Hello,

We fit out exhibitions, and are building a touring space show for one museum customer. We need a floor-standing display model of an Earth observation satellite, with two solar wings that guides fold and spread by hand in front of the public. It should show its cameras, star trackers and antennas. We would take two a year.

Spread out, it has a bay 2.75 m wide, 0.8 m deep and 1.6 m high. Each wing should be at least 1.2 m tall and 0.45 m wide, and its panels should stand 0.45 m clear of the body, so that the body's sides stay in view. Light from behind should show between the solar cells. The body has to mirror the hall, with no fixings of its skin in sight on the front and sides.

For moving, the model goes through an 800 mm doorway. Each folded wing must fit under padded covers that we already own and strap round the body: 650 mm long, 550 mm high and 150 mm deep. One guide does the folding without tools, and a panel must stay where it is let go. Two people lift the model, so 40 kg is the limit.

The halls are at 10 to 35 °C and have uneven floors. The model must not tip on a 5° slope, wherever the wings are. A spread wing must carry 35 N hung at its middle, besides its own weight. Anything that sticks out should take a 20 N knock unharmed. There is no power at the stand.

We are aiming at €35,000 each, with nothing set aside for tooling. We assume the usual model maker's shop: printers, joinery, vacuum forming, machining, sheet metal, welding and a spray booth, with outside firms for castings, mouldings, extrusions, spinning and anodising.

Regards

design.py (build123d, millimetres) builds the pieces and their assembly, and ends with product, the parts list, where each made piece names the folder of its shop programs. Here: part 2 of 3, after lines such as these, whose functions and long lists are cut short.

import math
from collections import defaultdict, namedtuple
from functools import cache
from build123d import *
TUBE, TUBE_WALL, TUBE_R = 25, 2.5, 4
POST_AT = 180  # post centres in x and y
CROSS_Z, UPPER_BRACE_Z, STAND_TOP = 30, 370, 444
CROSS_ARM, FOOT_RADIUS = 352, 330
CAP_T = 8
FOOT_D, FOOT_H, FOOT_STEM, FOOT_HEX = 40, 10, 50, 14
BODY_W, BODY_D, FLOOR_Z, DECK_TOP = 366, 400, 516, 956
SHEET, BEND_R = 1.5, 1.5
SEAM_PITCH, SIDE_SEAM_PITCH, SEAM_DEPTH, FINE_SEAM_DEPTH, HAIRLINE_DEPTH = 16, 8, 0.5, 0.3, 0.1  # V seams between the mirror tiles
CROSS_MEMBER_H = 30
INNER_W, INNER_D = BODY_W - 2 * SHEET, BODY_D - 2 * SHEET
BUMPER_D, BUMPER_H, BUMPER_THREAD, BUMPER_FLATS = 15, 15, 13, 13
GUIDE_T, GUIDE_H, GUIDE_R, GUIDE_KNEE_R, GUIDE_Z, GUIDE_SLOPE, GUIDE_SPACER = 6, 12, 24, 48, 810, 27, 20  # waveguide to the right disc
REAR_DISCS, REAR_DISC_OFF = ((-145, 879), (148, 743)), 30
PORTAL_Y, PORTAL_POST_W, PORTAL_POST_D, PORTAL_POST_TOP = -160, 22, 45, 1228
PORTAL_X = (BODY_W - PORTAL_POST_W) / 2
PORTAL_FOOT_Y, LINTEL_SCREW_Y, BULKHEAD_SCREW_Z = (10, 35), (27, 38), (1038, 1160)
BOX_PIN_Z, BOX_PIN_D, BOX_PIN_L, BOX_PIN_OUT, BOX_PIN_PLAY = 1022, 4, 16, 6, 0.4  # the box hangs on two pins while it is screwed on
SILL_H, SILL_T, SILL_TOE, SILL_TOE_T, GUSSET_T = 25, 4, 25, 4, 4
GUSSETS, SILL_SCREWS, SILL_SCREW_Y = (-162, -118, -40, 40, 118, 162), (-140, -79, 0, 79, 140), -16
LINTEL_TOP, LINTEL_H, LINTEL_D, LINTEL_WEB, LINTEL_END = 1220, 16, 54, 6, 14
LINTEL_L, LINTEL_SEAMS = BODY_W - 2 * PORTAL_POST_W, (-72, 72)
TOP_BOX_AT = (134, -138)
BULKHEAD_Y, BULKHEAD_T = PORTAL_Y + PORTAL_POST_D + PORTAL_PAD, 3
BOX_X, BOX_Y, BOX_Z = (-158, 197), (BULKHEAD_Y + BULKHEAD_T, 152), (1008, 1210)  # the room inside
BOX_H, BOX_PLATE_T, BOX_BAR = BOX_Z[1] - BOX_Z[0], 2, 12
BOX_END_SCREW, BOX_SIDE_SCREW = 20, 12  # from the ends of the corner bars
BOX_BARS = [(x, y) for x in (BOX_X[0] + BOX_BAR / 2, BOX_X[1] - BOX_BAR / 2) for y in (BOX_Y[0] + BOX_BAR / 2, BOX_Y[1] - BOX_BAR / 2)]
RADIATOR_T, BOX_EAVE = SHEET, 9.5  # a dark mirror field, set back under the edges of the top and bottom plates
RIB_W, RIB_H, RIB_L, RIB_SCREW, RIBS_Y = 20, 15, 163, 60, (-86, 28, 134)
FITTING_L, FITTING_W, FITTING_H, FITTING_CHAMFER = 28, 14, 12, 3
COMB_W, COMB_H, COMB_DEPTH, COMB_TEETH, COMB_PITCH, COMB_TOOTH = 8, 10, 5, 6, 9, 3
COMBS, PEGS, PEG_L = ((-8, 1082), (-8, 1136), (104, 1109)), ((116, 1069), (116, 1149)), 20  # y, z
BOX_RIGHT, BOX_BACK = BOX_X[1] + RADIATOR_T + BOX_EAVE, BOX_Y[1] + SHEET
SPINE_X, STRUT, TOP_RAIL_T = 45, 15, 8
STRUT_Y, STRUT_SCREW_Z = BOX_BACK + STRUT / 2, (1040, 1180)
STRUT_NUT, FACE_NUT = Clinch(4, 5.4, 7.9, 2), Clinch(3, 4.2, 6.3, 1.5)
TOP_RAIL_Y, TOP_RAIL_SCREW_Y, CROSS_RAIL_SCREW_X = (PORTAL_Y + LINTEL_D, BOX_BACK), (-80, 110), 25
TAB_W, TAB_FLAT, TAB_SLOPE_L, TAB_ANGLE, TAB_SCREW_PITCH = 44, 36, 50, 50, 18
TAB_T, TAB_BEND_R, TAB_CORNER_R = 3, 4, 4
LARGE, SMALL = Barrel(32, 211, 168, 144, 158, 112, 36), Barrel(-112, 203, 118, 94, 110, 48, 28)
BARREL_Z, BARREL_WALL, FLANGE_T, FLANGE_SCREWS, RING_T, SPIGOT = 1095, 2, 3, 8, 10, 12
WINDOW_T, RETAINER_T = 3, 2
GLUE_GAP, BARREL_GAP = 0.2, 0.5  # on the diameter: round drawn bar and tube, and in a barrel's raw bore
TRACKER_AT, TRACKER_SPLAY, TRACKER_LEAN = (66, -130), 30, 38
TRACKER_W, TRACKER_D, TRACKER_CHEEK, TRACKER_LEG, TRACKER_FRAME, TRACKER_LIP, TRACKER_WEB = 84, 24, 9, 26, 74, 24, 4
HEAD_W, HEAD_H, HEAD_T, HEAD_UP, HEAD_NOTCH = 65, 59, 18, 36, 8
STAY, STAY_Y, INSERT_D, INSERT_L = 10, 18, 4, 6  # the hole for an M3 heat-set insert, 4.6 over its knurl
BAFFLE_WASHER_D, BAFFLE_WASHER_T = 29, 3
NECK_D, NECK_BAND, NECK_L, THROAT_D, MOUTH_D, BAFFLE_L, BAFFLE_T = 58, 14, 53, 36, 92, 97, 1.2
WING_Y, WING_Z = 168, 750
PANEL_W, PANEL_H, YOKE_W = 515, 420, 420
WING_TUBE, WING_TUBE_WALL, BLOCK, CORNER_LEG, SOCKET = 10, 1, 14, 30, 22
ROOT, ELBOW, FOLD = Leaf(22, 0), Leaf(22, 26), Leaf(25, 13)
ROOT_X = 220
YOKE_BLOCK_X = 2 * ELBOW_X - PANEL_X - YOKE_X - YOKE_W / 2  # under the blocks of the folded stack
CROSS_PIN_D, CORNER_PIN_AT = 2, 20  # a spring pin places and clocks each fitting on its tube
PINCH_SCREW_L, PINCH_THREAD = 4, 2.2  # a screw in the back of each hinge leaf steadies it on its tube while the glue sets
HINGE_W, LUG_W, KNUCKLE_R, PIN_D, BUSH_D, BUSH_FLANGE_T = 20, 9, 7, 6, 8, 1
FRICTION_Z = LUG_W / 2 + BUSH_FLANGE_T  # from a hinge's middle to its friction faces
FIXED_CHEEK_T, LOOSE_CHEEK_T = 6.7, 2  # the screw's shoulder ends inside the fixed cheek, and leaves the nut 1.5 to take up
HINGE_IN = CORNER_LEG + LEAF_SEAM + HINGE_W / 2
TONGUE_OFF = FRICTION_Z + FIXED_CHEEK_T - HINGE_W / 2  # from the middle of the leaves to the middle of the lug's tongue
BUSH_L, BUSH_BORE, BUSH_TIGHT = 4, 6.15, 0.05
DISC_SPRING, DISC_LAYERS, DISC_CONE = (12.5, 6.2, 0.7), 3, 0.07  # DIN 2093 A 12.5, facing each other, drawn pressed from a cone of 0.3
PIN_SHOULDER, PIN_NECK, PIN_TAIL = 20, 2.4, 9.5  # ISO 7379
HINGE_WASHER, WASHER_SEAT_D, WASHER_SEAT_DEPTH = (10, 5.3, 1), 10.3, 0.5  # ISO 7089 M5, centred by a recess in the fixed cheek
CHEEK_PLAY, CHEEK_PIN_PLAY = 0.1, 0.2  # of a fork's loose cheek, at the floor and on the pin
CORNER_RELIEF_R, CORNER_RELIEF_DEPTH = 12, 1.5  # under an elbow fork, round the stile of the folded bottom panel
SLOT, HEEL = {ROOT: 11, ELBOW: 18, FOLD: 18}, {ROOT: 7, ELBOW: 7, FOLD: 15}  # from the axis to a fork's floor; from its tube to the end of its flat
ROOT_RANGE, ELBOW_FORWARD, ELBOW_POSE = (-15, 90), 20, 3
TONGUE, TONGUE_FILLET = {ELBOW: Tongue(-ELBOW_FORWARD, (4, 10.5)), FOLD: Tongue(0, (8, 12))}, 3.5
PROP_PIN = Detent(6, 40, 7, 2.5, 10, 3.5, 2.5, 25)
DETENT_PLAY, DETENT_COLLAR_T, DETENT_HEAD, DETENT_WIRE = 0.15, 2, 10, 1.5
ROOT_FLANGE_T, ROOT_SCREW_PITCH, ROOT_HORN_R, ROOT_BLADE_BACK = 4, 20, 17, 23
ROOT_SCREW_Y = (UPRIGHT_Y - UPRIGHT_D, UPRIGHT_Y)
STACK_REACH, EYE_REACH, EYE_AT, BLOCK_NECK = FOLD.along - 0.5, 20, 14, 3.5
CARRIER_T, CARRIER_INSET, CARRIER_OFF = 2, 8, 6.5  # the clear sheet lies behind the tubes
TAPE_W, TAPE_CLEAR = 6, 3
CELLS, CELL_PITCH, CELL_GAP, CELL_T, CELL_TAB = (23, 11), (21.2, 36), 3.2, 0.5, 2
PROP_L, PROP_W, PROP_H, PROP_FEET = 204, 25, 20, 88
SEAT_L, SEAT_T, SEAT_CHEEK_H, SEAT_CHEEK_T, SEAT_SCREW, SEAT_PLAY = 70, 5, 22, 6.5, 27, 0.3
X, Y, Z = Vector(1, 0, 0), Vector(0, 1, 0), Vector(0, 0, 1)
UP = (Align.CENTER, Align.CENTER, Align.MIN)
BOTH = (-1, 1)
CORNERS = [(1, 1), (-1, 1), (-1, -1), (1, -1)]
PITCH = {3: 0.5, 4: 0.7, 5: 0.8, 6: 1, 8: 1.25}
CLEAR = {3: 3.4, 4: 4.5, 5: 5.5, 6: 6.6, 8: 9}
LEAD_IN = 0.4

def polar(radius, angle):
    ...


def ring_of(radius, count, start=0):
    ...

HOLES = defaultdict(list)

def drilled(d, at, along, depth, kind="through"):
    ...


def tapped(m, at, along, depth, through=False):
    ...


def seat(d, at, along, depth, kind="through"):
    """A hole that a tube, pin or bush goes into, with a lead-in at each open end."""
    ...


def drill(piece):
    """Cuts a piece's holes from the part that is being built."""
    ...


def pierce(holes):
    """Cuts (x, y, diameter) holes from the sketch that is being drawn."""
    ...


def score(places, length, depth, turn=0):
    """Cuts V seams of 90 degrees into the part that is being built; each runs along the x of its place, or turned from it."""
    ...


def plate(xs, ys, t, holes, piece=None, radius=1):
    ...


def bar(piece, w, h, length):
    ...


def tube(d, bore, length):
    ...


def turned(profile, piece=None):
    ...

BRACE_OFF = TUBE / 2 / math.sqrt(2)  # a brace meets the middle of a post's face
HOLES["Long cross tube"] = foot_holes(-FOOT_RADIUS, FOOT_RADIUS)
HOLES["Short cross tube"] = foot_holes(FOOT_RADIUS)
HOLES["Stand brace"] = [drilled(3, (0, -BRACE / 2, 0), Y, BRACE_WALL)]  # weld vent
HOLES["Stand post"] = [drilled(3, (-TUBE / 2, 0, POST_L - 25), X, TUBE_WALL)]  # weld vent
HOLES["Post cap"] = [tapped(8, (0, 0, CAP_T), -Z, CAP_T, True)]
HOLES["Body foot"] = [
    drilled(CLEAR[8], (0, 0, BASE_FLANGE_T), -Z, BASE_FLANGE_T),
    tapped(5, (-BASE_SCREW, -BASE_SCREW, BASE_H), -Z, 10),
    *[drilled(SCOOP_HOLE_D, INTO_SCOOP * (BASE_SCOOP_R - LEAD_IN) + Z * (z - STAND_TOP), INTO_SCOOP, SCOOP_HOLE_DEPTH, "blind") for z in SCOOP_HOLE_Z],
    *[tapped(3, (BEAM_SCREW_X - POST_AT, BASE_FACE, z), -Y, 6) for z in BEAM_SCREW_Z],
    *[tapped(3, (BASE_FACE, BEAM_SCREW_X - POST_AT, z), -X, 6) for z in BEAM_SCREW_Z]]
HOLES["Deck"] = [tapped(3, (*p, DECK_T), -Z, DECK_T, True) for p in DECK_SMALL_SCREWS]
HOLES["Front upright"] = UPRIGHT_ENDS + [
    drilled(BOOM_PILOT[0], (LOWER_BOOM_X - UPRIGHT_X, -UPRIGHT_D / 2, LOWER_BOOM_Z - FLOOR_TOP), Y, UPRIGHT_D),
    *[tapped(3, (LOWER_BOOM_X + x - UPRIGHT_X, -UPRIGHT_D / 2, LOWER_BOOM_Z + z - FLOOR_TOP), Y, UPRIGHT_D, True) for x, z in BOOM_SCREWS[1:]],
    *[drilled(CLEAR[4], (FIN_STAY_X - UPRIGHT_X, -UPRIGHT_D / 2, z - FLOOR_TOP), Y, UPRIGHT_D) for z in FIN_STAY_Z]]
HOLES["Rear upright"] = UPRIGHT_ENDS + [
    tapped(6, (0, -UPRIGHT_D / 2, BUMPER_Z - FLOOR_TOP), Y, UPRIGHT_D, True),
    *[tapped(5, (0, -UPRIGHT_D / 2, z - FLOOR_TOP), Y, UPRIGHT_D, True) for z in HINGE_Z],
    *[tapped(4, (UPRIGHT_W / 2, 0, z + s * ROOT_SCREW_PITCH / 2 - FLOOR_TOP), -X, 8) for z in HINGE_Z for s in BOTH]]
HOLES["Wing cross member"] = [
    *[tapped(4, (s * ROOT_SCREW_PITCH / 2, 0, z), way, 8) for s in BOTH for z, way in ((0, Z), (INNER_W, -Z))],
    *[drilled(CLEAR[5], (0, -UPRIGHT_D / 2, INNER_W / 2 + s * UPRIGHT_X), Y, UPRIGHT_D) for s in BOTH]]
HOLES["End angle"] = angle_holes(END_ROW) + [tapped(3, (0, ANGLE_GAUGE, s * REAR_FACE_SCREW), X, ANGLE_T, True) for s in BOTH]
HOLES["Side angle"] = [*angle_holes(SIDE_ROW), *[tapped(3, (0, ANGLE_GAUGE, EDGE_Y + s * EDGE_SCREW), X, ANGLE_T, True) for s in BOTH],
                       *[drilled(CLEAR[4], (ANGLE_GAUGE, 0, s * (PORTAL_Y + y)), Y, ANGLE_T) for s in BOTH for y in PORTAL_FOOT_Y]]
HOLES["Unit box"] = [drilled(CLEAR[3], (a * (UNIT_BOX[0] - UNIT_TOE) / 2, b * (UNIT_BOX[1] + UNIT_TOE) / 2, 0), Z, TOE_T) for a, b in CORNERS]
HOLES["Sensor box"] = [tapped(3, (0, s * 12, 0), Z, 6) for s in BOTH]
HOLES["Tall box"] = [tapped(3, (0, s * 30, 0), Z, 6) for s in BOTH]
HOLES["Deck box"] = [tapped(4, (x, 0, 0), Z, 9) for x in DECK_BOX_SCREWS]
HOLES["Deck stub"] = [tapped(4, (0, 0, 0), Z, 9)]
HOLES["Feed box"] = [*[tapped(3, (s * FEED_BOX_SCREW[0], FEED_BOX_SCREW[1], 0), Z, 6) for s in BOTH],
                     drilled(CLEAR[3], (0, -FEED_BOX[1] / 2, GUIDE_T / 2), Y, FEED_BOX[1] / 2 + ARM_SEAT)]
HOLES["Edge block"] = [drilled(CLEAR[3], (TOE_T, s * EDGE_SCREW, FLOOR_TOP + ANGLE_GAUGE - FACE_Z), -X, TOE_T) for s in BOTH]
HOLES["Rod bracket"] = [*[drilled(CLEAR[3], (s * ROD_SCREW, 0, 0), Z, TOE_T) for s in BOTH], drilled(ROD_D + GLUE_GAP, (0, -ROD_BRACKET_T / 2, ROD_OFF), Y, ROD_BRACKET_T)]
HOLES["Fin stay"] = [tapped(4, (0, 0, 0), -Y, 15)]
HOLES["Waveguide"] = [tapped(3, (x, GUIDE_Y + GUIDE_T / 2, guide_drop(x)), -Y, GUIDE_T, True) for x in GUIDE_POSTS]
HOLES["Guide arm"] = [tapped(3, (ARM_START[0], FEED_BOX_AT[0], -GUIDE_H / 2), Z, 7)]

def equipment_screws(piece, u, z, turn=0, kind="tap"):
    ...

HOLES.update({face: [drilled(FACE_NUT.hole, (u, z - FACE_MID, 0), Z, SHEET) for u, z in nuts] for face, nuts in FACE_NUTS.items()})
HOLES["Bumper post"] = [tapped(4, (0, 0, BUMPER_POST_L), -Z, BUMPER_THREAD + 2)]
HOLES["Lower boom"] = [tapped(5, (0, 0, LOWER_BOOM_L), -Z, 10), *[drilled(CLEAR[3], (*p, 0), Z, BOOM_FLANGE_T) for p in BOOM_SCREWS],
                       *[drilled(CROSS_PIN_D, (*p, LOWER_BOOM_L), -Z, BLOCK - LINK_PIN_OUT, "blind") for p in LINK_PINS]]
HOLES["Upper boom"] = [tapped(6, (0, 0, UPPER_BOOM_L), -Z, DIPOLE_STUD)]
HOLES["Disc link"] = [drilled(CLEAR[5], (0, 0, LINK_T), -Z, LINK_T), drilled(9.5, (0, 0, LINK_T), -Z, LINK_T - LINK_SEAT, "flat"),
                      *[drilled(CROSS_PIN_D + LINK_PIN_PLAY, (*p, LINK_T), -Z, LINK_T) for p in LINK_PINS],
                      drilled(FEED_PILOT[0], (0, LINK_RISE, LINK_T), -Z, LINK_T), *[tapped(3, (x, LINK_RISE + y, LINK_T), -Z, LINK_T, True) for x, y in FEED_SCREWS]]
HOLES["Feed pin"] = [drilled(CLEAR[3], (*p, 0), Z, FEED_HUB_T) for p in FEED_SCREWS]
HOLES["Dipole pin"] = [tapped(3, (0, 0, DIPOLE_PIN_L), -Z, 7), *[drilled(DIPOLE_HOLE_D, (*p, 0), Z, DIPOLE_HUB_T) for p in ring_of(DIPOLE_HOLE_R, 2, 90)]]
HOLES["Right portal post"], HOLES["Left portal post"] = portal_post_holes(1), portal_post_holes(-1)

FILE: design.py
HOLES["Sill"] = [drilled(CLEAR[3], (x, SILL_SCREW_Y, SILL_TOE_T), -Z, SILL_TOE_T) for x in SILL_SCREWS]
SILL_SECTION = [(0, 0), (0, SILL_H), (-SILL_T, SILL_H), (-SILL_TOE, SILL_TOE_T), (-SILL_TOE, 0)]


def sill_ribs():
    with BuildSketch() as ribs:
        Rectangle(BODY_W, SILL_T, align=(Align.CENTER, Align.MAX))
        with Locations(*[(x, 0) for x in GUSSETS]):
            Rectangle(GUSSET_T, SILL_TOE + 1, align=(Align.CENTER, Align.MAX))
        fillet([v for v in ribs.vertices() if abs(v.Y + SILL_T) < 0.01 and abs(v.X) < BODY_W / 2 - 1], 4.5)
    return ribs.sketch


def make_sill():
    with BuildPart() as part:
        with BuildSketch():
            Rectangle(BODY_W, SILL_TOE, align=(Align.CENTER, Align.MAX))
        extrude(amount=SILL_TOE_T)
        extrude(sill_ribs(), SILL_H)
        with BuildSketch(Plane.YZ):
            Polygon(*SILL_SECTION, align=None)
        extrude(amount=BODY_W, both=True, mode=Mode.INTERSECT)
        drill("Sill")
    return part.part


def tracker_place(side):
    return Pos(side * TRACKER_AT[0], TRACKER_AT[1], LINTEL_TOP) * Rot(0, 0, -side * TRACKER_SPLAY)


HOLES["Tracker bracket"] = [drilled(INSERT_D, (*p, 0), Z, INSERT_L + 2, "flat") for p in (*ring_of((TRACKER_W - TRACKER_CHEEK) / 2, 2), (0, STAY_Y))]
TRACKER_SCREWS = [tuple((tracker_place(s) * Pos(hole.at)).position)[:2] for s in BOTH for hole in HOLES["Tracker bracket"]]
TOP_BOX_SCREWS = [p for s in BOTH for p in equipment_screws("Sensor box", s * TOP_BOX_AT[0], TOP_BOX_AT[1])]
HOLES["Lintel"] = [
    *[tapped(4, (s * LINTEL_L / 2, y, -LINTEL_H / 2), -s * X, 9.5) for s in BOTH for y in LINTEL_SCREW_Y],
    *[drilled(CLEAR[3], (x, y - PORTAL_Y, -LINTEL_WEB), Z, LINTEL_WEB) for x, y in TRACKER_SCREWS + TOP_BOX_SCREWS]]


def make_lintel():
    with BuildPart() as part:
        Box(LINTEL_L, LINTEL_D, LINTEL_H, align=(Align.CENTER, Align.MIN, Align.MAX))
        with BuildSketch(Plane.XY.offset(-LINTEL_H)):
            with Locations((0, 5)):
                RectangleRounded(LINTEL_L - 2 * LINTEL_END, 2 * LINTEL_D, 6.5, align=(Align.CENTER, Align.MIN))  # hides the screw heads
        extrude(amount=LINTEL_H - LINTEL_WEB, mode=Mode.SUBTRACT)
        score([Pos(x, LINTEL_D / 2) for x in LINTEL_SEAMS], LINTEL_D, SEAM_DEPTH, 90)
        score([Pos(x, 0, -LINTEL_H / 2) * Rot(90, 0, 0) for x in LINTEL_SEAMS], LINTEL_H, SEAM_DEPTH, 90)
        drill("Lintel")
    return part.part


# ================================================================ Camera box; the walls have their origin at the foot of the room
BAR_X, BAR_Y = sorted({x for x, _ in BOX_BARS}), sorted({y for _, y in BOX_BARS})
END_LEVELS, SIDE_LEVELS = (BOX_END_SCREW, BOX_H - BOX_END_SCREW), (BOX_SIDE_SCREW, BOX_H - BOX_SIDE_SCREW)
HOLES["Corner bar"] = [tapped(3, (0, 0, 0), Z, 6), tapped(3, (0, 0, BOX_H), -Z, 6),
                       *[tapped(3, (0, -BOX_BAR / 2, z), Y, BOX_BAR, True) for z in END_LEVELS], *[tapped(3, (-BOX_BAR / 2, 0, z), X, BOX_BAR, True) for z in SIDE_LEVELS]]


def make_corner_bar():
    return bar("Corner bar", BOX_BAR, BOX_BAR, BOX_H)


def flange_screws(barrel):
    return ring_of((barrel.flange + barrel.tube) / 4, FLANGE_SCREWS, 180 / FLANGE_SCREWS)


HOLES["Bulkhead"] = [tapped(3, (b.x + x, BARREL_Z - BOX_Z[0] + z, BULKHEAD_T), -Z, BULKHEAD_T, True) for b in (LARGE, SMALL) for x, z in flange_screws(b)]
HOLES["Box rear wall"] = [drilled(STRUT_NUT.hole, (s * SPINE_X, z - BOX_Z[0], SHEET), -Z, SHEET) for s in BOTH for z in STRUT_SCREW_Z]


def make_bulkhead():
    holes = [(x, z, CLEAR[3]) for x in BAR_X for z in END_LEVELS] + [(s * PORTAL_X, z - BOX_Z[0], CLEAR[4]) for s in BOTH for z in BULKHEAD_SCREW_Z]
    holes += [(b.x, BARREL_Z - BOX_Z[0], b.tube - 14) for b in (LARGE, SMALL)]
    pin, pin_z = BOX_PIN_D + BOX_PIN_PLAY, BOX_PIN_Z - BOX_Z[0]
    with BuildPart() as part:
        add(plate((-BODY_W / 2, BOX_RIGHT), (-BOX_PLATE_T, BOX_H + BOX_PLATE_T), BULKHEAD_T, holes + [(-PORTAL_X, pin_z, pin)], "Bulkhead"))
        with BuildSketch():
            with Locations((PORTAL_X, pin_z)):
                SlotCenterToCenter(2, pin)
        extrude(amount=BULKHEAD_T, mode=Mode.SUBTRACT)
    return part.part


def make_box_rear_wall():
    return plate((BOX_X[0] - SHEET, BOX_X[1]), (0, BOX_H), SHEET, [(x, z, CLEAR[3]) for x in BAR_X for z in END_LEVELS], "Box rear wall")


def make_box_left_wall():
    return plate(BOX_Y, (0, BOX_H), SHEET, [(y, z, CLEAR[3]) for y in BAR_Y for z in SIDE_LEVELS])


RAIL_SCREWS = [(s * SPINE_X, y) for s in BOTH for y in TOP_RAIL_SCREW_Y] + [(s * CROSS_RAIL_SCREW_X, BOX_BACK - STRUT / 2) for s in BOTH]


def make_box_top():
    return plate((BOX_X[0] - SHEET, BOX_RIGHT), (BOX_Y[0], BOX_BACK), BOX_PLATE_T, [(*p, CLEAR[3]) for p in BOX_BARS + RAIL_SCREWS])


def make_box_bottom():
    windows = [(x, sum(BOX_Y) / 2, 140) for x in (-65, 105)]
    return plate((BOX_X[0] - SHEET, BOX_RIGHT), (BOX_Y[0], BOX_BACK), BOX_PLATE_T, [(*p, CLEAR[3]) for p in BOX_BARS] + windows)


COMB_L = (COMB_TEETH - 1) * COMB_PITCH + COMB_TOOTH
HOLES["Radiator bar"] = [tapped(3, (0, s * RIB_SCREW, 0), Z, 6) for s in BOTH]
HOLES["Radiator comb"] = [tapped(3, (0, s * 2 * COMB_PITCH, 0), Z, COMB_H - COMB_DEPTH, True) for s in BOTH]
HOLES["Corner fitting"] = [drilled(CLEAR[3], (0, 0, FITTING_H), -Z, FITTING_H)]
RADIATOR_PARTS = [*[("Radiator bar", y, BOX_H / 2) for y in RIBS_Y], *[("Radiator comb", y, z - BOX_Z[0]) for y, z in COMBS]]
RADIATOR_PEGS = [(y, z - BOX_Z[0]) for y, z in PEGS]
RADIATOR_SCREWS = [p for item in RADIATOR_PARTS for p in equipment_screws(*item)] + RADIATOR_PEGS


def make_radiator():
    holes = RADIATOR_SCREWS + [(y, z) for y in BAR_Y for z in SIDE_LEVELS]
    return plate((BOX_Y[0], BOX_BACK), (0, BOX_H), RADIATOR_T, [(*p, CLEAR[3]) for p in holes])


def make_radiator_bar():
    return bar("Radiator bar", RIB_W, RIB_L, RIB_H)


def make_radiator_comb():
    with BuildPart() as part:
        Box(COMB_W, COMB_L, COMB_H, align=UP)
        with BuildSketch(Plane.XY.offset(COMB_H)):
            with GridLocations(0, COMB_PITCH, 1, COMB_TEETH - 1):
                Rectangle(COMB_W, COMB_PITCH - COMB_TOOTH)
        extrude(amount=-COMB_DEPTH, mode=Mode.SUBTRACT)
        drill("Radiator comb")
    return part.part


def make_corner_fitting():
    """Its origin is the screw that holds it and the wall to a corner bar; it lies along the wall's edge."""
    with BuildPart() as part:
        with BuildSketch() as outline:
            with Locations((-BOX_BAR / 2 + 0.5, 0)):
                Rectangle(FITTING_L, FITTING_W, align=(Align.MIN, Align.CENTER))
            chamfer(outline.vertices().group_by(Axis.X)[-1], FITTING_CHAMFER)
        extrude(amount=FITTING_H)
        drill("Corner fitting")
    return part.part


STRUT_L, TOP_RAIL_L, CROSS_RAIL_L = LINTEL_TOP - DECK_TOP, TOP_RAIL_Y[1] - TOP_RAIL_Y[0], 2 * SPINE_X - STRUT - 0.5
HOLES["Rear strut"] = [tapped(4, (0, 0, 0), Z, 9), tapped(3, (0, 0, STRUT_L), -Z, 6), *[drilled(CLEAR[4], (0, -STRUT / 2, z - DECK_TOP), Y, STRUT) for z in STRUT_SCREW_Z]]
HOLES["Top rail"] = [tapped(3, (0, TOP_RAIL_T / 2, y - TOP_RAIL_Y[0]), -Y, TOP_RAIL_T, True) for y in (*TOP_RAIL_SCREW_Y, STRUT_Y - TAB_SCREW_PITCH)]
HOLES["Cross rail"] = [tapped(3, (0, TOP_RAIL_T / 2, CROSS_RAIL_L / 2 + s * CROSS_RAIL_SCREW_X), -Y, TOP_RAIL_T, True) for s in BOTH]


def make_rear_strut():
    return bar("Rear strut", STRUT, STRUT, STRUT_L)


def make_top_rail():
    return bar("Top rail", STRUT, TOP_RAIL_T, TOP_RAIL_L)


def make_cross_rail():
    return bar("Cross rail", STRUT, TOP_RAIL_T, CROSS_RAIL_L)


TAB_HEEL = 10  # from the strut's screw to the bend
TAB_HOLES = [(0, -TAB_HEEL, CLEAR[3]), (0, -TAB_HEEL - TAB_SCREW_PITCH, CLEAR[3])]


def make_corner_tab():
    with BuildPart() as part:
        with BuildSketch():
            Rectangle(TAB_W, TAB_FLAT, align=(Align.CENTER, Align.MAX))
            pierce(TAB_HOLES)
        extrude(amount=TAB_T)
        revolve(part.faces().sort_by(Axis.Y)[-1], Axis((0, 0, -TAB_BEND_R), -X), TAB_ANGLE)
        slope = Vector(0, *polar(1, -TAB_ANGLE))
        extrude(part.faces().filter_by(Axis((0, 0, 0), slope))[0], TAB_SLOPE_L, dir=slope)
        corners = part.edges().filter_by(lambda edge: abs(edge.length - TAB_T) < 0.01).group_by(Axis.Y)
        fillet(corners[0] + corners[-1], TAB_CORNER_R)
    return part.part


# ================================================================ Barrels
def spigot_radius(barrel):
    return barrel.tube / 2 - BARREL_WALL - BARREL_GAP / 2


def flange_profile(barrel):
    r = spigot_radius(barrel)
    top = FLANGE_T + SPIGOT
    return [(r - 3, 0), (barrel.flange / 2, 0), (barrel.flange / 2, FLANGE_T), (r, FLANGE_T), (r, top - 0.7), (r - 0.7, top), (r - 3, top)]


def ring_profile(barrel):
    r, eye, rim = spigot_radius(barrel), barrel.aperture / 2, barrel.ring / 2
    recess = eye + 2.4
    return [(r - 2, -SPIGOT), (r - 0.7, -SPIGOT), (r, 0.7 - SPIGOT), (r, 0), (rim, 0), (rim, RING_T - 0.5), (rim - 0.5, RING_T), (eye + 6, RING_T),
            (eye + 6, RING_T - 1.5), (eye, RING_T - 1.5), (eye, WINDOW_T + 0.3), (recess, WINDOW_T + 0.3), (recess, 0), (r - 2, 0)]


def retainer_screws(barrel):
    return ring_of(barrel.aperture / 2 + 6, 3, 90)


def barrel_length(barrel):
    return barrel.length - FLANGE_T - RING_T


for size, b in (("Large", LARGE), ("Small", SMALL)):
    HOLES[f"{size} flange"] = [drilled(CLEAR[3], (*p, 0), Z, FLANGE_T) for p in flange_screws(b)]
    HOLES[f"{size} ring"] = [*[drilled(2.5, (*p, RING_T), -Z, RING_T) for p in ring_of(b.ring / 2 - 3.5, b.holes)], *[tapped(3, (*p, 0), Z, 5) for p in retainer_screws(b)]]

def retainer(barrel):  # it comes out through the flange
    with BuildPart() as part:
        with BuildSketch():
            Circle(min(barrel.aperture / 2 + 14, spigot_radius(barrel) - 3.5))
            pierce([(0, 0, barrel.aperture), *[(*p, CLEAR[3]) for p in retainer_screws(barrel)]])
        extrude(amount=RETAINER_T)
    return part.part


def make_large_flange():
    return turned(flange_profile(LARGE), "Large flange")


def make_small_flange():
    return turned(flange_profile(SMALL), "Small flange")


def make_large_barrel():
    return tube(LARGE.tube, LARGE.tube - 2 * BARREL_WALL, barrel_length(LARGE))


def make_small_barrel():
    return tube(SMALL.tube, SMALL.tube - 2 * BARREL_WALL, barrel_length(SMALL))


def make_large_ring():
    return turned(ring_profile(LARGE), "Large ring")


def make_small_ring():
    return turned(ring_profile(SMALL), "Small ring")


def make_large_window():
    return tube(LARGE.aperture + 4, 0, WINDOW_T)


def make_small_window():
    return tube(SMALL.aperture + 4, 0, WINDOW_T)


def make_large_retainer():
    return retainer(LARGE)


def make_small_retainer():
    return retainer(SMALL)


# ================================================================ Star trackers
TRACKER_FACE = Plane((0, -TRACKER_D / 2, TRACKER_LEG), x_dir=-X, z_dir=(0, *polar(1, TRACKER_LEAN)))  # z is the line of sight
TRACKER_POCKET = TRACKER_D - TRACKER_WEB
HOLES["Tracker head"] = [tapped(6, (0, 0, HEAD_T), -Z, 11)]


def head_outline(play):
    with BuildSketch() as outline:
        Rectangle(HEAD_W + play, HEAD_H + play)
        with Locations(*[(s * HEAD_W / 2, HEAD_H / 2) for s in BOTH]):
            RectangleRounded(2 * HEAD_NOTCH - play, 2 * HEAD_NOTCH - play, 3.5, mode=Mode.SUBTRACT)
    return outline.sketch


def make_tracker_bracket():
    def side(up, back):
        p = TRACKER_FACE.from_local_coords((0, up, back))
        return p.Y, p.Z

    half, inside, lip_top = TRACKER_D / 2, TRACKER_W - 2 * TRACKER_CHEEK, TRACKER_FRAME + TRACKER_LIP
    heel = TRACKER_LEG + TRACKER_D * math.tan(math.radians(TRACKER_LEAN / 2))
    with BuildPart() as part:
        with BuildSketch(Plane.YZ):
            Polygon((-half, 0), (half, 0), (half, heel), side(lip_top, TRACKER_D), side(lip_top, TRACKER_POCKET - 3), side(lip_top - 3, TRACKER_POCKET - 3),
                    side(lip_top - 3, TRACKER_POCKET), side(TRACKER_FRAME, TRACKER_POCKET), side(TRACKER_FRAME, 0), side(0, 0), align=None)
        extrude(amount=TRACKER_W / 2, both=True)
        with BuildSketch(Plane.YZ):  # the gap between the legs
            sole = HEAD_UP - HEAD_H / 2
            Polygon((-30, 3), (30, 3), side(sole, 40), side(sole, -10), align=None)
        extrude(amount=inside / 2, both=True, mode=Mode.SUBTRACT)
        extrude(TRACKER_FACE * Pos(0, HEAD_UP) * head_outline(1), TRACKER_POCKET, mode=Mode.SUBTRACT)
        with BuildSketch(Plane.YZ):  # rear stay
            front, back = STAY_Y - STAY / 2, STAY_Y + STAY / 2
            Polygon((half - 2, 0), (back, 0), (back, heel - 2), side(sole, TRACKER_D), side(sole + 3, TRACKER_D - 1), side(sole, TRACKER_POCKET),
                    (front, heel - 4), (front, 3), (half - 2, 3), align=None)
        extrude(amount=STAY / 2, both=True)
        with BuildSketch(TRACKER_FACE.offset(TRACKER_POCKET)):
            with Locations((0, HEAD_UP)):
                Circle(3.5)
            with Locations((0, TRACKER_FRAME + 4)):
                with GridLocations(24, 0, 2, 1):
                    SlotOverall(20, 3.5)
        extrude(amount=TRACKER_WEB, mode=Mode.SUBTRACT)
        drill("Tracker bracket")
    return part.part


def make_tracker_head():
    with BuildPart() as part:
        extrude(head_outline(0), HEAD_T)
        drill("Tracker head")
    return part.part


NECK_PROFILE = [(CLEAR[6] / 2, 0), (NECK_D / 2, 0), (NECK_D / 2, NECK_BAND), (THROAT_D / 2, NECK_L), (CLEAR[6] / 2, NECK_L)]


def make_tracker_neck():
    return turned(NECK_PROFILE)


BAFFLE_FLARE = math.atan2((MOUTH_D - THROAT_D) / 2, BAFFLE_L)
BAFFLE_KNEE_R = 2  # inside; spinning leaves no sharp corner


def make_baffle():
    t, sin, cos = BAFFLE_T, math.sin(BAFFLE_FLARE), math.cos(BAFFLE_FLARE)
    with BuildPart() as part:
        with BuildSketch(Plane.XZ) as wall:
            Polygon((CLEAR[6] / 2, 0), (THROAT_D / 2, 0), (MOUTH_D / 2, BAFFLE_L), (MOUTH_D / 2 - t * cos, BAFFLE_L + t * sin),
                    (THROAT_D / 2 - t * (1 - sin) / cos, t), (CLEAR[6] / 2, t), align=None)
            fillet(wall.vertices().sort_by_distance((THROAT_D / 2 - t, t, 0))[0], BAFFLE_KNEE_R)
            fillet(wall.vertices().sort_by_distance((THROAT_D / 2 + t, -t, 0))[0], BAFFLE_KNEE_R + t)
        revolve(axis=Axis.Z)
    return part.part


def make_baffle_washer():
    """Holds the whole floor of the soft baffle down."""
    return tube(BAFFLE_WASHER_D, CLEAR[6], BAFFLE_WASHER_T)


# ================================================================ Wings
TUBE_BORE, TUBE_SHORT = WING_TUBE + GLUE_GAP, CORNER_LEG - SOCKET + 0.5  # a tube ends this far from a corner's centre
RAIL_L, STILE_L, YOKE_RAIL_L = (size - 2 * TUBE_SHORT for size in (PANEL_W, PANEL_H, YOKE_W))


def pin_holes(length, insets, *others):
    """Cross holes of a tube, so far in from the centres of its corners."""
    places = [s * (length / 2 - inset) for inset in insets for s in BOTH] + list(others)
    return [drilled(CROSS_PIN_D, (WING_TUBE / 2, 0, z), -X, WING_TUBE) for z in places]


HOLES["Panel rail"], HOLES["Edge rail"] = pin_holes(PANEL_W, (CORNER_PIN_AT, HINGE_IN), 0), pin_holes(PANEL_W, [CORNER_PIN_AT], 0)
HOLES["Hinge stile"], HOLES["Frame tube"] = pin_holes(PANEL_H, (CORNER_PIN_AT, HINGE_IN)), pin_holes(PANEL_H, [CORNER_PIN_AT])
HOLES["Yoke rail"] = pin_holes(YOKE_W, [CORNER_PIN_AT], YOKE_BLOCK_X)


def wing_tube(piece, length):
    with BuildPart() as part:
        with BuildSketch():
            Circle(WING_TUBE / 2)
            Circle(WING_TUBE / 2 - WING_TUBE_WALL, mode=Mode.SUBTRACT)
        extrude(amount=length / 2, both=True)
        drill(piece)
    return part.part


def make_panel_rail():
    """A rail that carries hinges."""
    return wing_tube("Panel rail", RAIL_L)


def make_edge_rail():
    """The highest and the lowest rail of a wing."""
    return wing_tube("Edge rail", RAIL_L)


def make_yoke_rail():
    return wing_tube("Yoke rail", YOKE_RAIL_L)


def make_frame_tube():
    """Plain stile of a panel."""
    return wing_tube("Frame tube", STILE_L)


def make_hinge_stile():
    return wing_tube("Hinge stile", STILE_L)


HOLES["Frame corner"] = [hole for leg in (X, Y) for hole in (*seat(TUBE_BORE, leg * CORNER_LEG, -leg, SOCKET, "blind"),
                                                             drilled(CROSS_PIN_D, leg * CORNER_PIN_AT + Z * BLOCK / 2, -Z, BLOCK))]


def make_frame_corner():
    h = BLOCK / 2
    with BuildPart() as part:
        with BuildSketch() as outline:
            Polygon((-h, -h), (CORNER_LEG, -h), (CORNER_LEG, h), (h, h), (h, CORNER_LEG), (-h, CORNER_LEG), align=None)
            fillet(outline.vertices().sort_by_distance((h, h, 0))[0], 3.5)
        extrude(amount=h, both=True)
        drill("Frame corner")
    return part.part


def cross_hole(depth):
    return drilled(CROSS_PIN_D, (0, -BLOCK / 2, 0), Y, depth)


HOLES["Stack block"] = HOLES["Eye block"] = [*seat(TUBE_BORE, (0, 0, BLOCK / 2), -Z, BLOCK), cross_hole(BLOCK),
                                             *seat(PROP_PIN.d + DETENT_PLAY, (EYE_AT, FOLD.aside, 0), -Y, 2 * FOLD.aside)[:2]]


def rail_block(piece, reach):
    h, side = BLOCK / 2, FOLD.aside
    with BuildPart() as part:
        with BuildSketch() as outline:
            half = [(-h, h), (BLOCK_NECK, h), (BLOCK_NECK + side - h, side), (reach, side)]
            Polygon(*[(x, -y) for x, y in half], *reversed(half), align=None)
            fillet(outline.vertices().group_by(Axis.X)[1], TONGUE_FILLET)
            chamfer(outline.vertices().group_by(Axis.X)[-1], 1.5)
        extrude(amount=h, both=True)
        drill(piece)
    return part.part


def make_stack_block():
    """Sits at the middle of a rail. Two meet side to side when a panel is folded; the lowest one stands on the prop."""
    return rail_block("Stack block", STACK_REACH)


def make_eye_block():
    """The shorter block of the yokes and of the wings' top rails; the folded stack rests on it."""
    return rail_block("Eye block", EYE_REACH)


def tangent(point, leaf, way):
    """Where a leaf's flank, from that corner of its block, meets the knuckle."""
    to_point = Vector(point) - Vector(leaf)
    turn = math.degrees(math.acos(KNUCKLE_R / to_point.length))
    return Vector(leaf) + to_point.normalized().rotate(Axis.Z, way * turn) * KNUCKLE_R


def on_arm(leaf, along, across=0):
    """A point of a leaf, measured from the hinge axis toward its tube, and from there toward its flat side."""
    way = -Vector(leaf).normalized()
    return Vector(leaf) + way * along + Z.cross(way) * across


def on_lug(leaf, angle, along, across=0):
    """Where that point of the fork lies on the lug, when the hinge is folded by the angle."""
    x, y, _ = (on_arm(leaf, along, across) - Vector(leaf)).rotate(Axis.Z, -angle)
    return Vector(leaf) + Vector(-x, y)


def flat(points):
    return [(p.X, p.Y) for p in points]


def fork_outline(leaf):
    h, heel = BLOCK / 2, (HEEL[leaf], -BLOCK / 2)
    with BuildSketch() as outline:
        Polygon((-h, -h), heel, *flat([tangent(heel, leaf, 1), tangent((-h, h), leaf, -1)]), (-h, h), align=None)
        with Locations(tuple(leaf)):
            Circle(KNUCKLE_R)
    return outline.sketch


def lug_outline(leaf):
    """Its land meets the fork's floor at the open stop."""
    h, (stop, land) = BLOCK / 2, TONGUE[leaf]
    nose, toe = (on_lug(leaf, stop, SLOT[leaf], across) for across in land)
    with BuildSketch() as outline:
        Polygon((-h, -h), (h, -h), *flat([toe, nose, tangent(nose, leaf, 1), tangent((-h, h), leaf, -1)]), (-h, h), align=None)
        if leaf == ELBOW:
            fillet(outline.vertices().sort_by_distance(toe)[0], TONGUE_FILLET)
        with Locations(tuple(leaf)):
            Circle(KNUCKLE_R)
    return outline.sketch


FORK_UNDER, CHEEK_TOP = -FRICTION_Z - FIXED_CHEEK_T, FRICTION_Z + LOOSE_CHEEK_T
FORK_TOP, LUG_TOP = HINGE_W / 2 - TONGUE_OFF, HINGE_W / 2 + TONGUE_OFF  # a lug lies the other way up than its fork
LEAF_NAME = {ROOT: "Root", ELBOW: "Elbow", FOLD: "Panel"}


def tube_fixings(leaf, top):
    """A leaf's bore, and at its middle the cross pin and the pinch screw."""
    middle = Z * (top - HINGE_W / 2)
    return [*seat(TUBE_BORE, Z * top, -Z, HINGE_W), drilled(CROSS_PIN_D, middle - Y * BLOCK / 2, Y, BLOCK + leaf.aside // 3), tapped(3, middle - X * BLOCK / 2, X, PINCH_THREAD, True)]


for leaf, name in LEAF_NAME.items():
    HOLES[f"{name} fork"] = [*tube_fixings(leaf, FORK_TOP), *seat(PIN_D, (*leaf, -FRICTION_Z), -Z, FIXED_CHEEK_T - WASHER_SEAT_DEPTH, "ream"),
                             drilled(WASHER_SEAT_D, (*leaf, FORK_UNDER), Z, WASHER_SEAT_DEPTH, "flat")]
    if leaf in TONGUE:
        HOLES[f"{name} lug"] = [*tube_fixings(leaf, LUG_TOP), *seat(BUSH_D, (*leaf, LUG_W / 2), -Z, LUG_W, "ream")]


def relieve(leaf, z, way):
    """Takes away what lies beyond that height, from the floor out past the knuckle."""
    with Locations(Plane(on_arm(leaf, SLOT[leaf]) + Z * z, x_dir=Vector(leaf), z_dir=way * Z)):
        Box(4 * BLOCK, 5 * BLOCK, HINGE_W, align=(Align.MIN, Align.CENTER, Align.MIN), mode=Mode.SUBTRACT)


def fork(piece, leaf):
    """A block with one fixed cheek. The other cheek comes with the pin, so the lug is laid into an open fork and needs no fitting."""
    with BuildPart() as part:
        extrude(Plane.XY.offset(FORK_TOP) * fork_outline(leaf), HINGE_W, dir=-Z)
        relieve(leaf, -FRICTION_Z, 1)
        drill(piece)
    return part.part


def loose_cheek(leaf):
    """The springs press it along the pin onto the bush, and the fork's floor keeps it from turning."""
    with BuildPart() as part:
        with BuildSketch():
            add(fork_outline(leaf))
            with Locations(Plane(on_arm(leaf, SLOT[leaf] - CHEEK_PLAY), x_dir=Vector(leaf), z_dir=Z)):
                Rectangle(4 * BLOCK, 4 * BLOCK, align=(Align.MIN, Align.CENTER), mode=Mode.INTERSECT)
            pierce([(*leaf, PIN_D + CHEEK_PIN_PLAY)])
        extrude(amount=LOOSE_CHEEK_T)
    return part.part


def lug(piece, leaf):
    with BuildPart() as part:
        extrude(Plane.XY.offset(LUG_TOP) * lug_outline(leaf), HINGE_W, dir=-Z)
        for s in BOTH:
            relieve(leaf, s * LUG_W / 2, s)
        drill(piece)
    return part.part


def make_root_fork():
    return fork("Root fork", ROOT)


def make_elbow_fork():
    """A corner of the folded bottom panel swings in under the fixed cheek, which is relieved for it."""
    with BuildPart() as part:
        add(fork("Elbow fork", ELBOW))
        with BuildSketch(Plane.XY.offset(FORK_UNDER)):
            with Locations((0, 2 * (ELBOW.aside - FOLD.aside))):
                Circle(CORNER_RELIEF_R)
        extrude(amount=CORNER_RELIEF_DEPTH, mode=Mode.SUBTRACT)
    return part.part


def make_panel_fork():
    return fork("Panel fork", FOLD)


def make_root_cheek():
    return loose_cheek(ROOT)


def make_elbow_cheek():
    return loose_cheek(ELBOW)


def make_panel_cheek():
    return loose_cheek(FOLD)


def make_elbow_lug():
    return lug("Elbow lug", ELBOW)


def make_panel_lug():
    return lug("Panel lug", FOLD)


BUSH_R = (BUSH_D + BUSH_TIGHT) / 2
BUSH_PROFILE = [(BUSH_BORE / 2, -BUSH_L), (BUSH_R - 0.3, -BUSH_L), (BUSH_R, 0.6 - BUSH_L), (BUSH_R, 0), (KNUCKLE_R, 0),
                (KNUCKLE_R, BUSH_FLANGE_T - LEAD_IN), (KNUCKLE_R - LEAD_IN, BUSH_FLANGE_T), (BUSH_BORE / 2, BUSH_FLANGE_T)]


def make_friction_bush():
    """Its sleeve is the hinge's bearing, and its flange the friction face."""
    return turned(BUSH_PROFILE)


ROOT_BACK = BODY_W / 2 - ROOT_X
ROOT_FLANGE_Y = (-20, INNER_D / 2 - WING_Y)
HOLES["Root bracket"] = [*seat(BUSH_D, (0, 0, LUG_W / 2), -Z, LUG_W, "ream"),
                         *[drilled(CLEAR[4], (ROOT_BACK, y - WING_Y, s * ROOT_SCREW_PITCH / 2), X, ROOT_FLANGE_T) for y in ROOT_SCREW_Y for s in BOTH]]


def make_root_bracket():
    """Its two horns stop the fork at the ends of the root's range."""
    web = math.degrees(math.atan2(KNUCKLE_R, SLOT[ROOT]))
    rear, front, hub = web - ROOT_RANGE[0], -web - ROOT_RANGE[1], SLOT[ROOT] - 2.5
    foot = ROOT_BACK + ROOT_FLANGE_T
    with BuildPart() as part:
        with BuildSketch() as blade:
            with BuildLine():
                Polyline(polar(hub, rear), polar(ROOT_HORN_R, rear), (foot, ROOT_BLADE_BACK), (foot, polar(ROOT_HORN_R, front)[1]), polar(ROOT_HORN_R, front), polar(hub, front))
                ThreePointArc(polar(hub, front), polar(hub, 0), polar(hub, rear))
            make_face()
            with Locations((ROOT_BACK, ROOT_FLANGE_Y[0])):
                Rectangle(ROOT_FLANGE_T, ROOT_FLANGE_Y[1] - ROOT_FLANGE_Y[0], align=Align.MIN)
            roots = [v for v in blade.vertices() if abs(Vector(v).length - hub) < 0.01 or (abs(v.X - foot) < 0.01 and ROOT_FLANGE_Y[0] + 1 < v.Y < ROOT_FLANGE_Y[1] - 1)]
            fillet(roots, 2.2)
        extrude(amount=LUG_W / 2, both=True)
        with Locations((ROOT_BACK, ROOT_FLANGE_Y[0], 0)):
            Box(ROOT_FLANGE_T, ROOT_FLANGE_Y[1] - ROOT_FLANGE_Y[0], CROSS_MEMBER_H, align=(Align.MIN, Align.MIN, Align.CENTER))
        drill("Root bracket")
    return part.part


RAIL_TAPE_L = math.ceil(PANEL_W / 2 - HINGE_IN - HINGE_W / 2 - BLOCK / 2 - 2 * TAPE_CLEAR)  # between a rail's block and its hinge
RAIL_TAPE_X = BLOCK / 2 + TAPE_CLEAR + RAIL_TAPE_L / 2
STILE_TAPE_L = math.floor(PANEL_H - 2 * (HINGE_IN + TAPE_CLEAR) - HINGE_W)


def make_cell_carrier():
    """Six flaps reach over the frame's tubes and are taped to them, so that all four edges are borne."""
    with BuildPart() as part:
        with BuildSketch() as outline:
            Rectangle(PANEL_W - 2 * CARRIER_INSET, PANEL_H - 2 * CARRIER_INSET)
            Rectangle(PANEL_W + TAPE_W, STILE_TAPE_L)
            with GridLocations(2 * RAIL_TAPE_X, 0, 2, 1):
                Rectangle(RAIL_TAPE_L, PANEL_H + TAPE_W)
            fillet(outline.vertices(), 2)
        extrude(amount=CARRIER_T)
    return part.part


def make_cell_sheet():
    """Strings of cells that hang together by small tabs, so that light passes between them."""
    (columns, rows), (px, py), g = CELLS, CELL_PITCH, CELL_GAP / 2
    arm, end = (px - CELL_TAB) / 2, rows * py / 2 - g - CELL_TAB
    joints = [(k - (rows - 2) / 2) * py for k in range(rows - 1)]
    flank = [(g, -end), *[p for y in joints for p in ((g, y - g), (arm, y - g), (arm, y + g), (g, y + g))], (g, end)]
    slot = Wire.make_polygon(flank + [(-x, y) for x, y in reversed(flank)])
    with BuildSketch() as field:
        Rectangle(columns * px - CELL_GAP, rows * py - CELL_GAP)
        with GridLocations(columns * px, py, 2, rows - 1):
            Rectangle(2 * arm, CELL_GAP, mode=Mode.SUBTRACT)
    with BuildPart() as part:
        extrude(Face(field.face().outer_wire(), [place * slot for place in GridLocations(px, 0, columns - 1, 1).locations]), CELL_T, dir=Z, clean=False)
    return part.part


SEAT_GAP = 2 * FOLD.aside + SEAT_PLAY
SEAT_W, SEAT_PIN_Z = SEAT_GAP + 2 * SEAT_CHEEK_T, SEAT_T + STACK_REACH - EYE_AT
HOLES["Prop bar"] = [tapped(m, (0, PROP_H / 2, PROP_L / 2 + s * at), -Y, *depth) for s in BOTH for m, at, depth in ((8, PROP_FEET, (PROP_H, True)), (4, SEAT_SCREW, (9,)))]
HOLES["Prop seat"] = [*[drilled(CLEAR[4], (0, s * SEAT_SCREW, SEAT_T), -Z, SEAT_T) for s in BOTH], *seat(PROP_PIN.d + DETENT_PLAY, (0, SEAT_W / 2, SEAT_PIN_Z), -Y, SEAT_W)[:2]]


def make_prop_bar():
    return bar("Prop bar", PROP_W, PROP_H, PROP_L)


def make_prop_seat():
    """The lowest stack block stands between its cheeks, and a detent pin goes through all three."""
    with BuildPart() as part:
        with BuildSketch():
            RectangleRounded(PROP_W, SEAT_L, 6)
        extrude(amount=SEAT_T)
        with BuildSketch() as cheeks:
            with GridLocations(0, SEAT_GAP + SEAT_CHEEK_T, 1, 2):
                Rectangle(BLOCK, SEAT_CHEEK_T)
            chamfer(cheeks.vertices(), 1)
        extrude(amount=SEAT_CHEEK_H)
        drill("Prop seat")
    return part.part


# ================================================================ Bought parts
SCREWS = {  # standard, thread, length
    "Button screw M3x4": ("ISO7380", 3, PINCH_SCREW_L), "Button screw M5x16": ("ISO7380", 5, 16),
    "Button screw M3x6": ("ISO7380", 3, 6), "Button screw M3x8": ("ISO7380", 3, 8), "Button screw M3x10": ("ISO7380", 3, 10), "Button screw M3x12": ("ISO7380", 3, 12),
    "Button screw M3x25": ("ISO7380", 3, 25), "Button screw M4x8": ("ISO7380", 4, 8), "Button screw M4x30": ("ISO7380", 4, 30), "Button screw M5x12": ("ISO7380", 5, 12),
    "Cap screw M4x10": ("ISO4762", 4, 10), "Cap screw M4x12": ("ISO4762", 4, 12), "Cap screw M4x16": ("ISO4762", 4, 16), "Cap screw M4x20": ("ISO4762", 4, 20),
    "Link screw, thread lock": ("ISO4762", 5, 12), "Cap screw M5x25": ("ISO4762", 5, 25), "Cap screw M8x16": ("ISO4762", 8, 16), "Cap screw M6x70": ("ISO4762", 6, 70)}
CAP_HEAD, HEX_KEY = {4: 7, 5: 8.5, 6: 10, 8: 13}, {"ISO7380": {3: 2, 4: 2.5, 5: 3}, "ISO4762": {4: 3, 5: 4, 6: 5, 8: 6}}


@cache
def make_screw(name):
    standard, m, length = SCREWS[name]
    r, high = (0.95 * m, 0.55 * m) if standard == "ISO7380" else (CAP_HEAD[m] / 2, m)
    crown = [(r, 0.15 * high), (0.8 * r, 0.65 * high), (0.45 * r, high)] if standard == "ISO7380" else [(r, 0.9 * high), (0.9 * r, high)]
    with BuildPart() as part:
        add(turned([(0, -length), (0.38 * m, -length), (m / 2, 0.12 * m - length), (m / 2, 0), (r, 0), *crown, (0, high)]))
        with BuildSketch(Plane.XY.offset(high)):
            RegularPolygon(HEX_KEY[standard][m] / 2, 6, major_radius=False)
        extrude(amount=-0.6 * high, mode=Mode.SUBTRACT)
    return part.part


def nut(m, across, high, collar=0):
    with BuildPart() as part:
        with BuildSketch():
            RegularPolygon(across / 2, 6, major_radius=False)
        extrude(amount=high)
        Cylinder(across / 2 - 0.3, high + collar, align=UP)
        Cylinder(m / 2, high + collar, align=UP, mode=Mode.SUBTRACT)
    return part.part


def make_hinge_nut():
    return nut(5, 8, 4.7, 1.5)


def make_clinch_nut(size):
    m, hole, d, high = size
    return turned([(m / 2, -0.9), (hole / 2, -0.9), (hole / 2, 0), (d / 2, 0), (d / 2, high), (m / 2, high)])


def make_foot_lock_nut():
    return nut(8, 13, 4)


def make_hinge_pin():
    r, neck, end = PIN_D / 2 - 0.01, PIN_SHOULDER + PIN_NECK, PIN_SHOULDER + PIN_TAIL
    with BuildPart() as part:
        add(turned([(0, -end), (2, -end), (2.5, 0.5 - end), (2.5, -neck), (1.93, -neck), (1.93, -PIN_SHOULDER), (r - 0.1, -PIN_SHOULDER), (r, 0.1 - PIN_SHOULDER),
                    (r, 0), (5, 0), (5, 4.1), (4.6, 4.5), (0, 4.5)]))
        with BuildSketch(Plane.XY.offset(4.5)):
            RegularPolygon(1.5, 6, major_radius=False)
        extrude(amount=-2.4, mode=Mode.SUBTRACT)
    return part.part


def make_disc_spring():
    outside, inside, t = DISC_SPRING
    return turned([(outside / 2, 0), (outside / 2, t), (inside / 2, t + DISC_CONE), (inside / 2, DISC_CONE)])


def make_hinge_washer():
    return tube(*HINGE_WASHER)


def make_levelling_foot():
    top = FOOT_H + FOOT_STEM
    with BuildPart() as part:
        add(turned([(0, 0), (FOOT_D / 2, 0), (FOOT_D / 2, 3), (FOOT_D / 2 - 4, 5), (4, 6.5), (4, top - 1), (3, top), (0, top)]))
        with BuildSketch():
            RegularPolygon(FOOT_HEX / 2, 6, major_radius=False)
        extrude(amount=FOOT_H)
    return part.part


def make_rivet_nut():  # drawn as sold; setting folds its neck into a collar behind the wall
    return turned([(4, -16.5), (5.05, -16.5), (5.45, -16.1), (5.45, 0), (8, 0), (8, 1.5), (4.5, 1.5), (4.5, -8.5), (4, -8.5)])


def make_tube_plug():
    head, deep, ribs = 4, 13, TUBE - 2 * TUBE_WALL + 0.08  # the ribs are sold wider, and bend back in the tube
    with BuildPart() as part:
        with BuildSketch():
            RectangleRounded(TUBE, TUBE, TUBE_R)
        extrude(amount=head)
        fillet(part.faces().sort_by(Axis.Z)[-1].edges(), 1.6)
        with BuildSketch(*[Plane.XY.offset(-deep * k / 4.6) for k in range(1, 5)]):
            RectangleRounded(ribs, ribs, TUBE_R - TUBE_WALL + 0.1)
        extrude(amount=0.9)
        Box(ribs - 2.4, ribs - 2.4, deep, align=(Align.CENTER, Align.CENTER, Align.MAX))
        Box(ribs - 5.6, ribs - 5.6, deep, align=(Align.CENTER, Align.CENTER, Align.MAX), mode=Mode.SUBTRACT)
    return part.part


def make_spring_pin(d, length):
    wall = d / 5
    with BuildPart() as part:
        add(turned([(d / 2 - wall, 0), (d / 2 - wall, -length), (d / 2 - wall / 2, -length), (d / 2, wall - length), (d / 2, -wall), (d / 2 - wall / 2, 0)]))
        Box(0.12 * d, d, length, align=(Align.CENTER, Align.MAX, Align.MAX), mode=Mode.SUBTRACT)
    return part.part


def eye_height(pin):
    return DETENT_HEAD - pin.eye / 2 - 1.5


def make_detent_pin(pin):
    r, end = pin.d / 2, -pin.grip - pin.tip
    with BuildPart() as part:
        add(turned([(0, end), (0.7 * r, end), (r, end + 0.3 * r), (r, 0), (pin.collar / 2, 0), (pin.collar / 2, DETENT_COLLAR_T), (r, DETENT_COLLAR_T), (r, DETENT_HEAD), (0, DETENT_HEAD)]))
        with Locations(*[(s * (pin.flat + pin.d) / 2, 0, DETENT_COLLAR_T) for s in BOTH]):
            Box(pin.d, pin.d, DETENT_HEAD, align=UP, mode=Mode.SUBTRACT)
        with Locations((0, 0, eye_height(pin))):
            Cylinder(pin.eye / 2, pin.d, rotation=(0, 90, 0), mode=Mode.SUBTRACT)
        with Locations((r + DETENT_PLAY / 2 - pin.ball / 2, 0, -pin.grip - pin.ball / 2)):
            Sphere(pin.ball / 2)  # as it passes the holes; behind them its spring sets it 0.5 out
    return part.part


def make_detent_ring(pin):
    """Its origin is where it hangs in the pin's eye."""
    r = (pin.ring - DETENT_WIRE) / 2
    with BuildPart() as part:
        with Locations((0, 0, r)):
            Torus(r, DETENT_WIRE / 2, rotation=(90, 0, 0))
    return part.part


def make_tape(length):
    """Clear foam tape, as it lies pressed between a tube and the carrier; it lets the acrylic grow."""
    with BuildPart() as part:
        with BuildSketch():
            Rectangle(CARRIER_OFF, TAPE_W, align=(Align.MIN, Align.CENTER))
            Circle(WING_TUBE / 2, mode=Mode.SUBTRACT)
        extrude(amount=length / 2, both=True)
    return part.part


BUMPER_PLATE = (BUMPER_D / 2 - 1, 1.5)


def make_bumper_stud():
    r, t = BUMPER_PLATE
    return turned([(0, -t), (r, -t), (r, 0), (2, 0), (2, BUMPER_THREAD - 0.4), (1.6, BUMPER_THREAD), (0, BUMPER_THREAD)])

def make_bumper():
    r, t = BUMPER_PLATE
    return turned([(0, -BUMPER_H), (5.6, -BUMPER_H), (6.3, 0.7 - BUMPER_H), (BUMPER_D / 2, 0), (r, 0), (r, -t), (0, -t)])


def make_radiator_peg():
    return tube(6, 3, PEG_L)


def make_threaded_insert():
    return turned([(1.5, 0), (1.5, -INSERT_L), (INSERT_D / 2, -INSERT_L), (INSERT_D / 2, 0)])


def make_waveguide_spacer():
    return tube(6, 3.2, GUIDE_SPACER)


def make_disc_spacer():
    return tube(8, 4, REAR_DISC_OFF)


# ================================================================ Places, joins and order of assembly
PLACES, BODIES, JOINS, JOINTS, STOPS = defaultdict(list), {"body": []}, [], [], []
BEHIND = defaultdict(list)  # the frame members behind each face, by its outward way


def at(origin, x_dir=None, z_dir=Z):
    return Plane(origin, x_dir=x_dir, z_dir=z_dir).location


def turned_by(place, way):
    return Vector(Location(place.wrapped.Multiplied(Pos(way).wrapped)).position) - place.position


class Bench:
    """Pieces that are put together, one after another, in one frame and on one moving body."""

    def __init__(self, body="body", frame=Location()):
        self.body, self.frame, self.steps = body, frame, []

    def aside(self):
        return Bench(self.body, self.frame)

    def way(self, direction):
        return [round(v, 5) for v in turned_by(self.frame, direction)]

    def point(self, point):
        return [round(v, 4) for v in (self.frame * Pos(point)).position]

    def put(self, piece, place, way=None, travel=30, join=None, to=()):
        PLACES[piece].append(self.frame * place)
        copy = f"{piece}-{len(PLACES[piece])}"
        BODIES.setdefault(self.body, []).append(copy)
        self.steps.append({"put": [copy], **({"from": self.way(way), "travel": travel} if way is not None else {})})
        JOINS.extend([copy, other, join] for other in to)
        return copy

    def screws(self, piece, points, along):
        """Screws of one size, with their heads on the points and their shanks pointing along."""
        return self.together([self.put(piece, at(p, z_dir=-along), -along, SCREWS[piece][2] + 1) for p in points])

    def unit(self, pieces, places, way, travel):
        """The parts of one bought unit."""
        return self.together([self.put(piece, place, way, travel) for piece, place in zip(pieces, places)])

    def together(self, copies):
        """Makes one step of the copies that were put last."""
        self.steps[-len(copies):] = [{**self.steps[-1], "put": copies}]
        return copies

    def fit(self, name, group, way, travel):
        self.steps += [{"group": name, "steps": group.steps}, {"put": [f"@{name}"], "from": self.way(way), "travel": travel}]


def level(points, z):
    return [(x, y, z) for x, y in points]


def screw_joint(bench, name, on, point, travel, after=None):
    JOINTS.append({"name": name, "type": "screw", "on": on, "moves": name, "at": bench.point(point), "axis": [0, 0, 1], "pitch": PITCH[8],
                   "range": [360 * mm / PITCH[8] for mm in travel], "comes_out": True, **({"after": after} if after else {})})


def levelling_foot(bench, name, point, underside, lock_level=None):
    """It turns up until its base meets the underside, and down until it is off its thread; under load the thread locks itself."""
    foot, lock, top = Bench(name, bench.frame), Bench(f"{name} lock", bench.frame), FOOT_H + FOOT_STEM
    foot.put("Levelling foot", Pos(point), -Z, FOOT_STEM)
    after = None
    if lock_level:
        lock.put("Foot lock nut", Pos(point + Z * lock_level), Z)
        screw_joint(bench, lock.body, name, point, (0, top - lock_level + 1))
        after = {lock.body: JOINTS[-1]["range"][1]}
    # On the floor the foot stays put, and what it carries rises or sinks
    screw_joint(bench, name, bench.body, point, (underside - top - 1, underside - FOOT_H), after)
    bench.steps += foot.steps + lock.steps


def stand(bench):
    z = CROSS_Z + TUBE / 2
    arms = [Vector(a, b).normalized() for a, b in CORNERS]

    def lying(origin, along):
        return at(origin, Z.cross(along), along)

    long = bench.put("Long cross tube", lying((0, 0, z), arms[0]))
    short = [bench.put("Short cross tube", lying((0, 0, z), arm), arm, 30, "weld", [long]) for arm in arms[1::2]]
    tubes = [long, short[0], long, short[1]]
    sides = [Y, -X, -Y, X]

    def braces(height, ends):
        for k, out in enumerate(sides):
            bench.put("Stand brace", at(out * (POST_AT + BRACE_OFF) + Z * height, out, out.cross(Z)), out, 60, "weld", [ends[k], ends[(k + 1) % 4]])

    braces(z, tubes)
    posts = [bench.put("Stand post", at((a * POST_AT, b * POST_AT, CROSS_Z + TUBE), arm), Z, 30, "weld", [on]) for (a, b), arm, on in zip(CORNERS, arms, tubes)]
    braces(UPPER_BRACE_Z, posts)
    for (a, b), arm, post in zip(CORNERS, arms, posts):
        bench.put("Post cap", at((a * POST_AT, b * POST_AT, STAND_TOP - CAP_T), arm), Z, 20, "weld", [post])
    for k, (arm, on) in enumerate(zip(arms, tubes)):
        bench.put("Rivet nut", at(arm * FOOT_RADIUS + Z * CROSS_Z, z_dir=-Z), -Z, 20, "crimp", [on])  # set with a riveter
        bench.put("Tube plug", lying(arm * CROSS_ARM + Z * z, arm), arm, 15, "press", [on])
        levelling_foot(bench, f"stand foot {k + 1}", arm * FOOT_RADIUS, CROSS_Z - 1.5)


def frame_angles(bench, z, inward):
    for piece, out, reach in (("End angle", Y, INNER_D), ("End angle", -Y, INNER_D), ("Side angle", X, INNER_W), ("Side angle", -X, INNER_W)):
        BEHIND[tuple(out)].append(bench.put(piece, at(out * reach / 2 + Z * z, -out, inward.cross(out)), inward, 30))
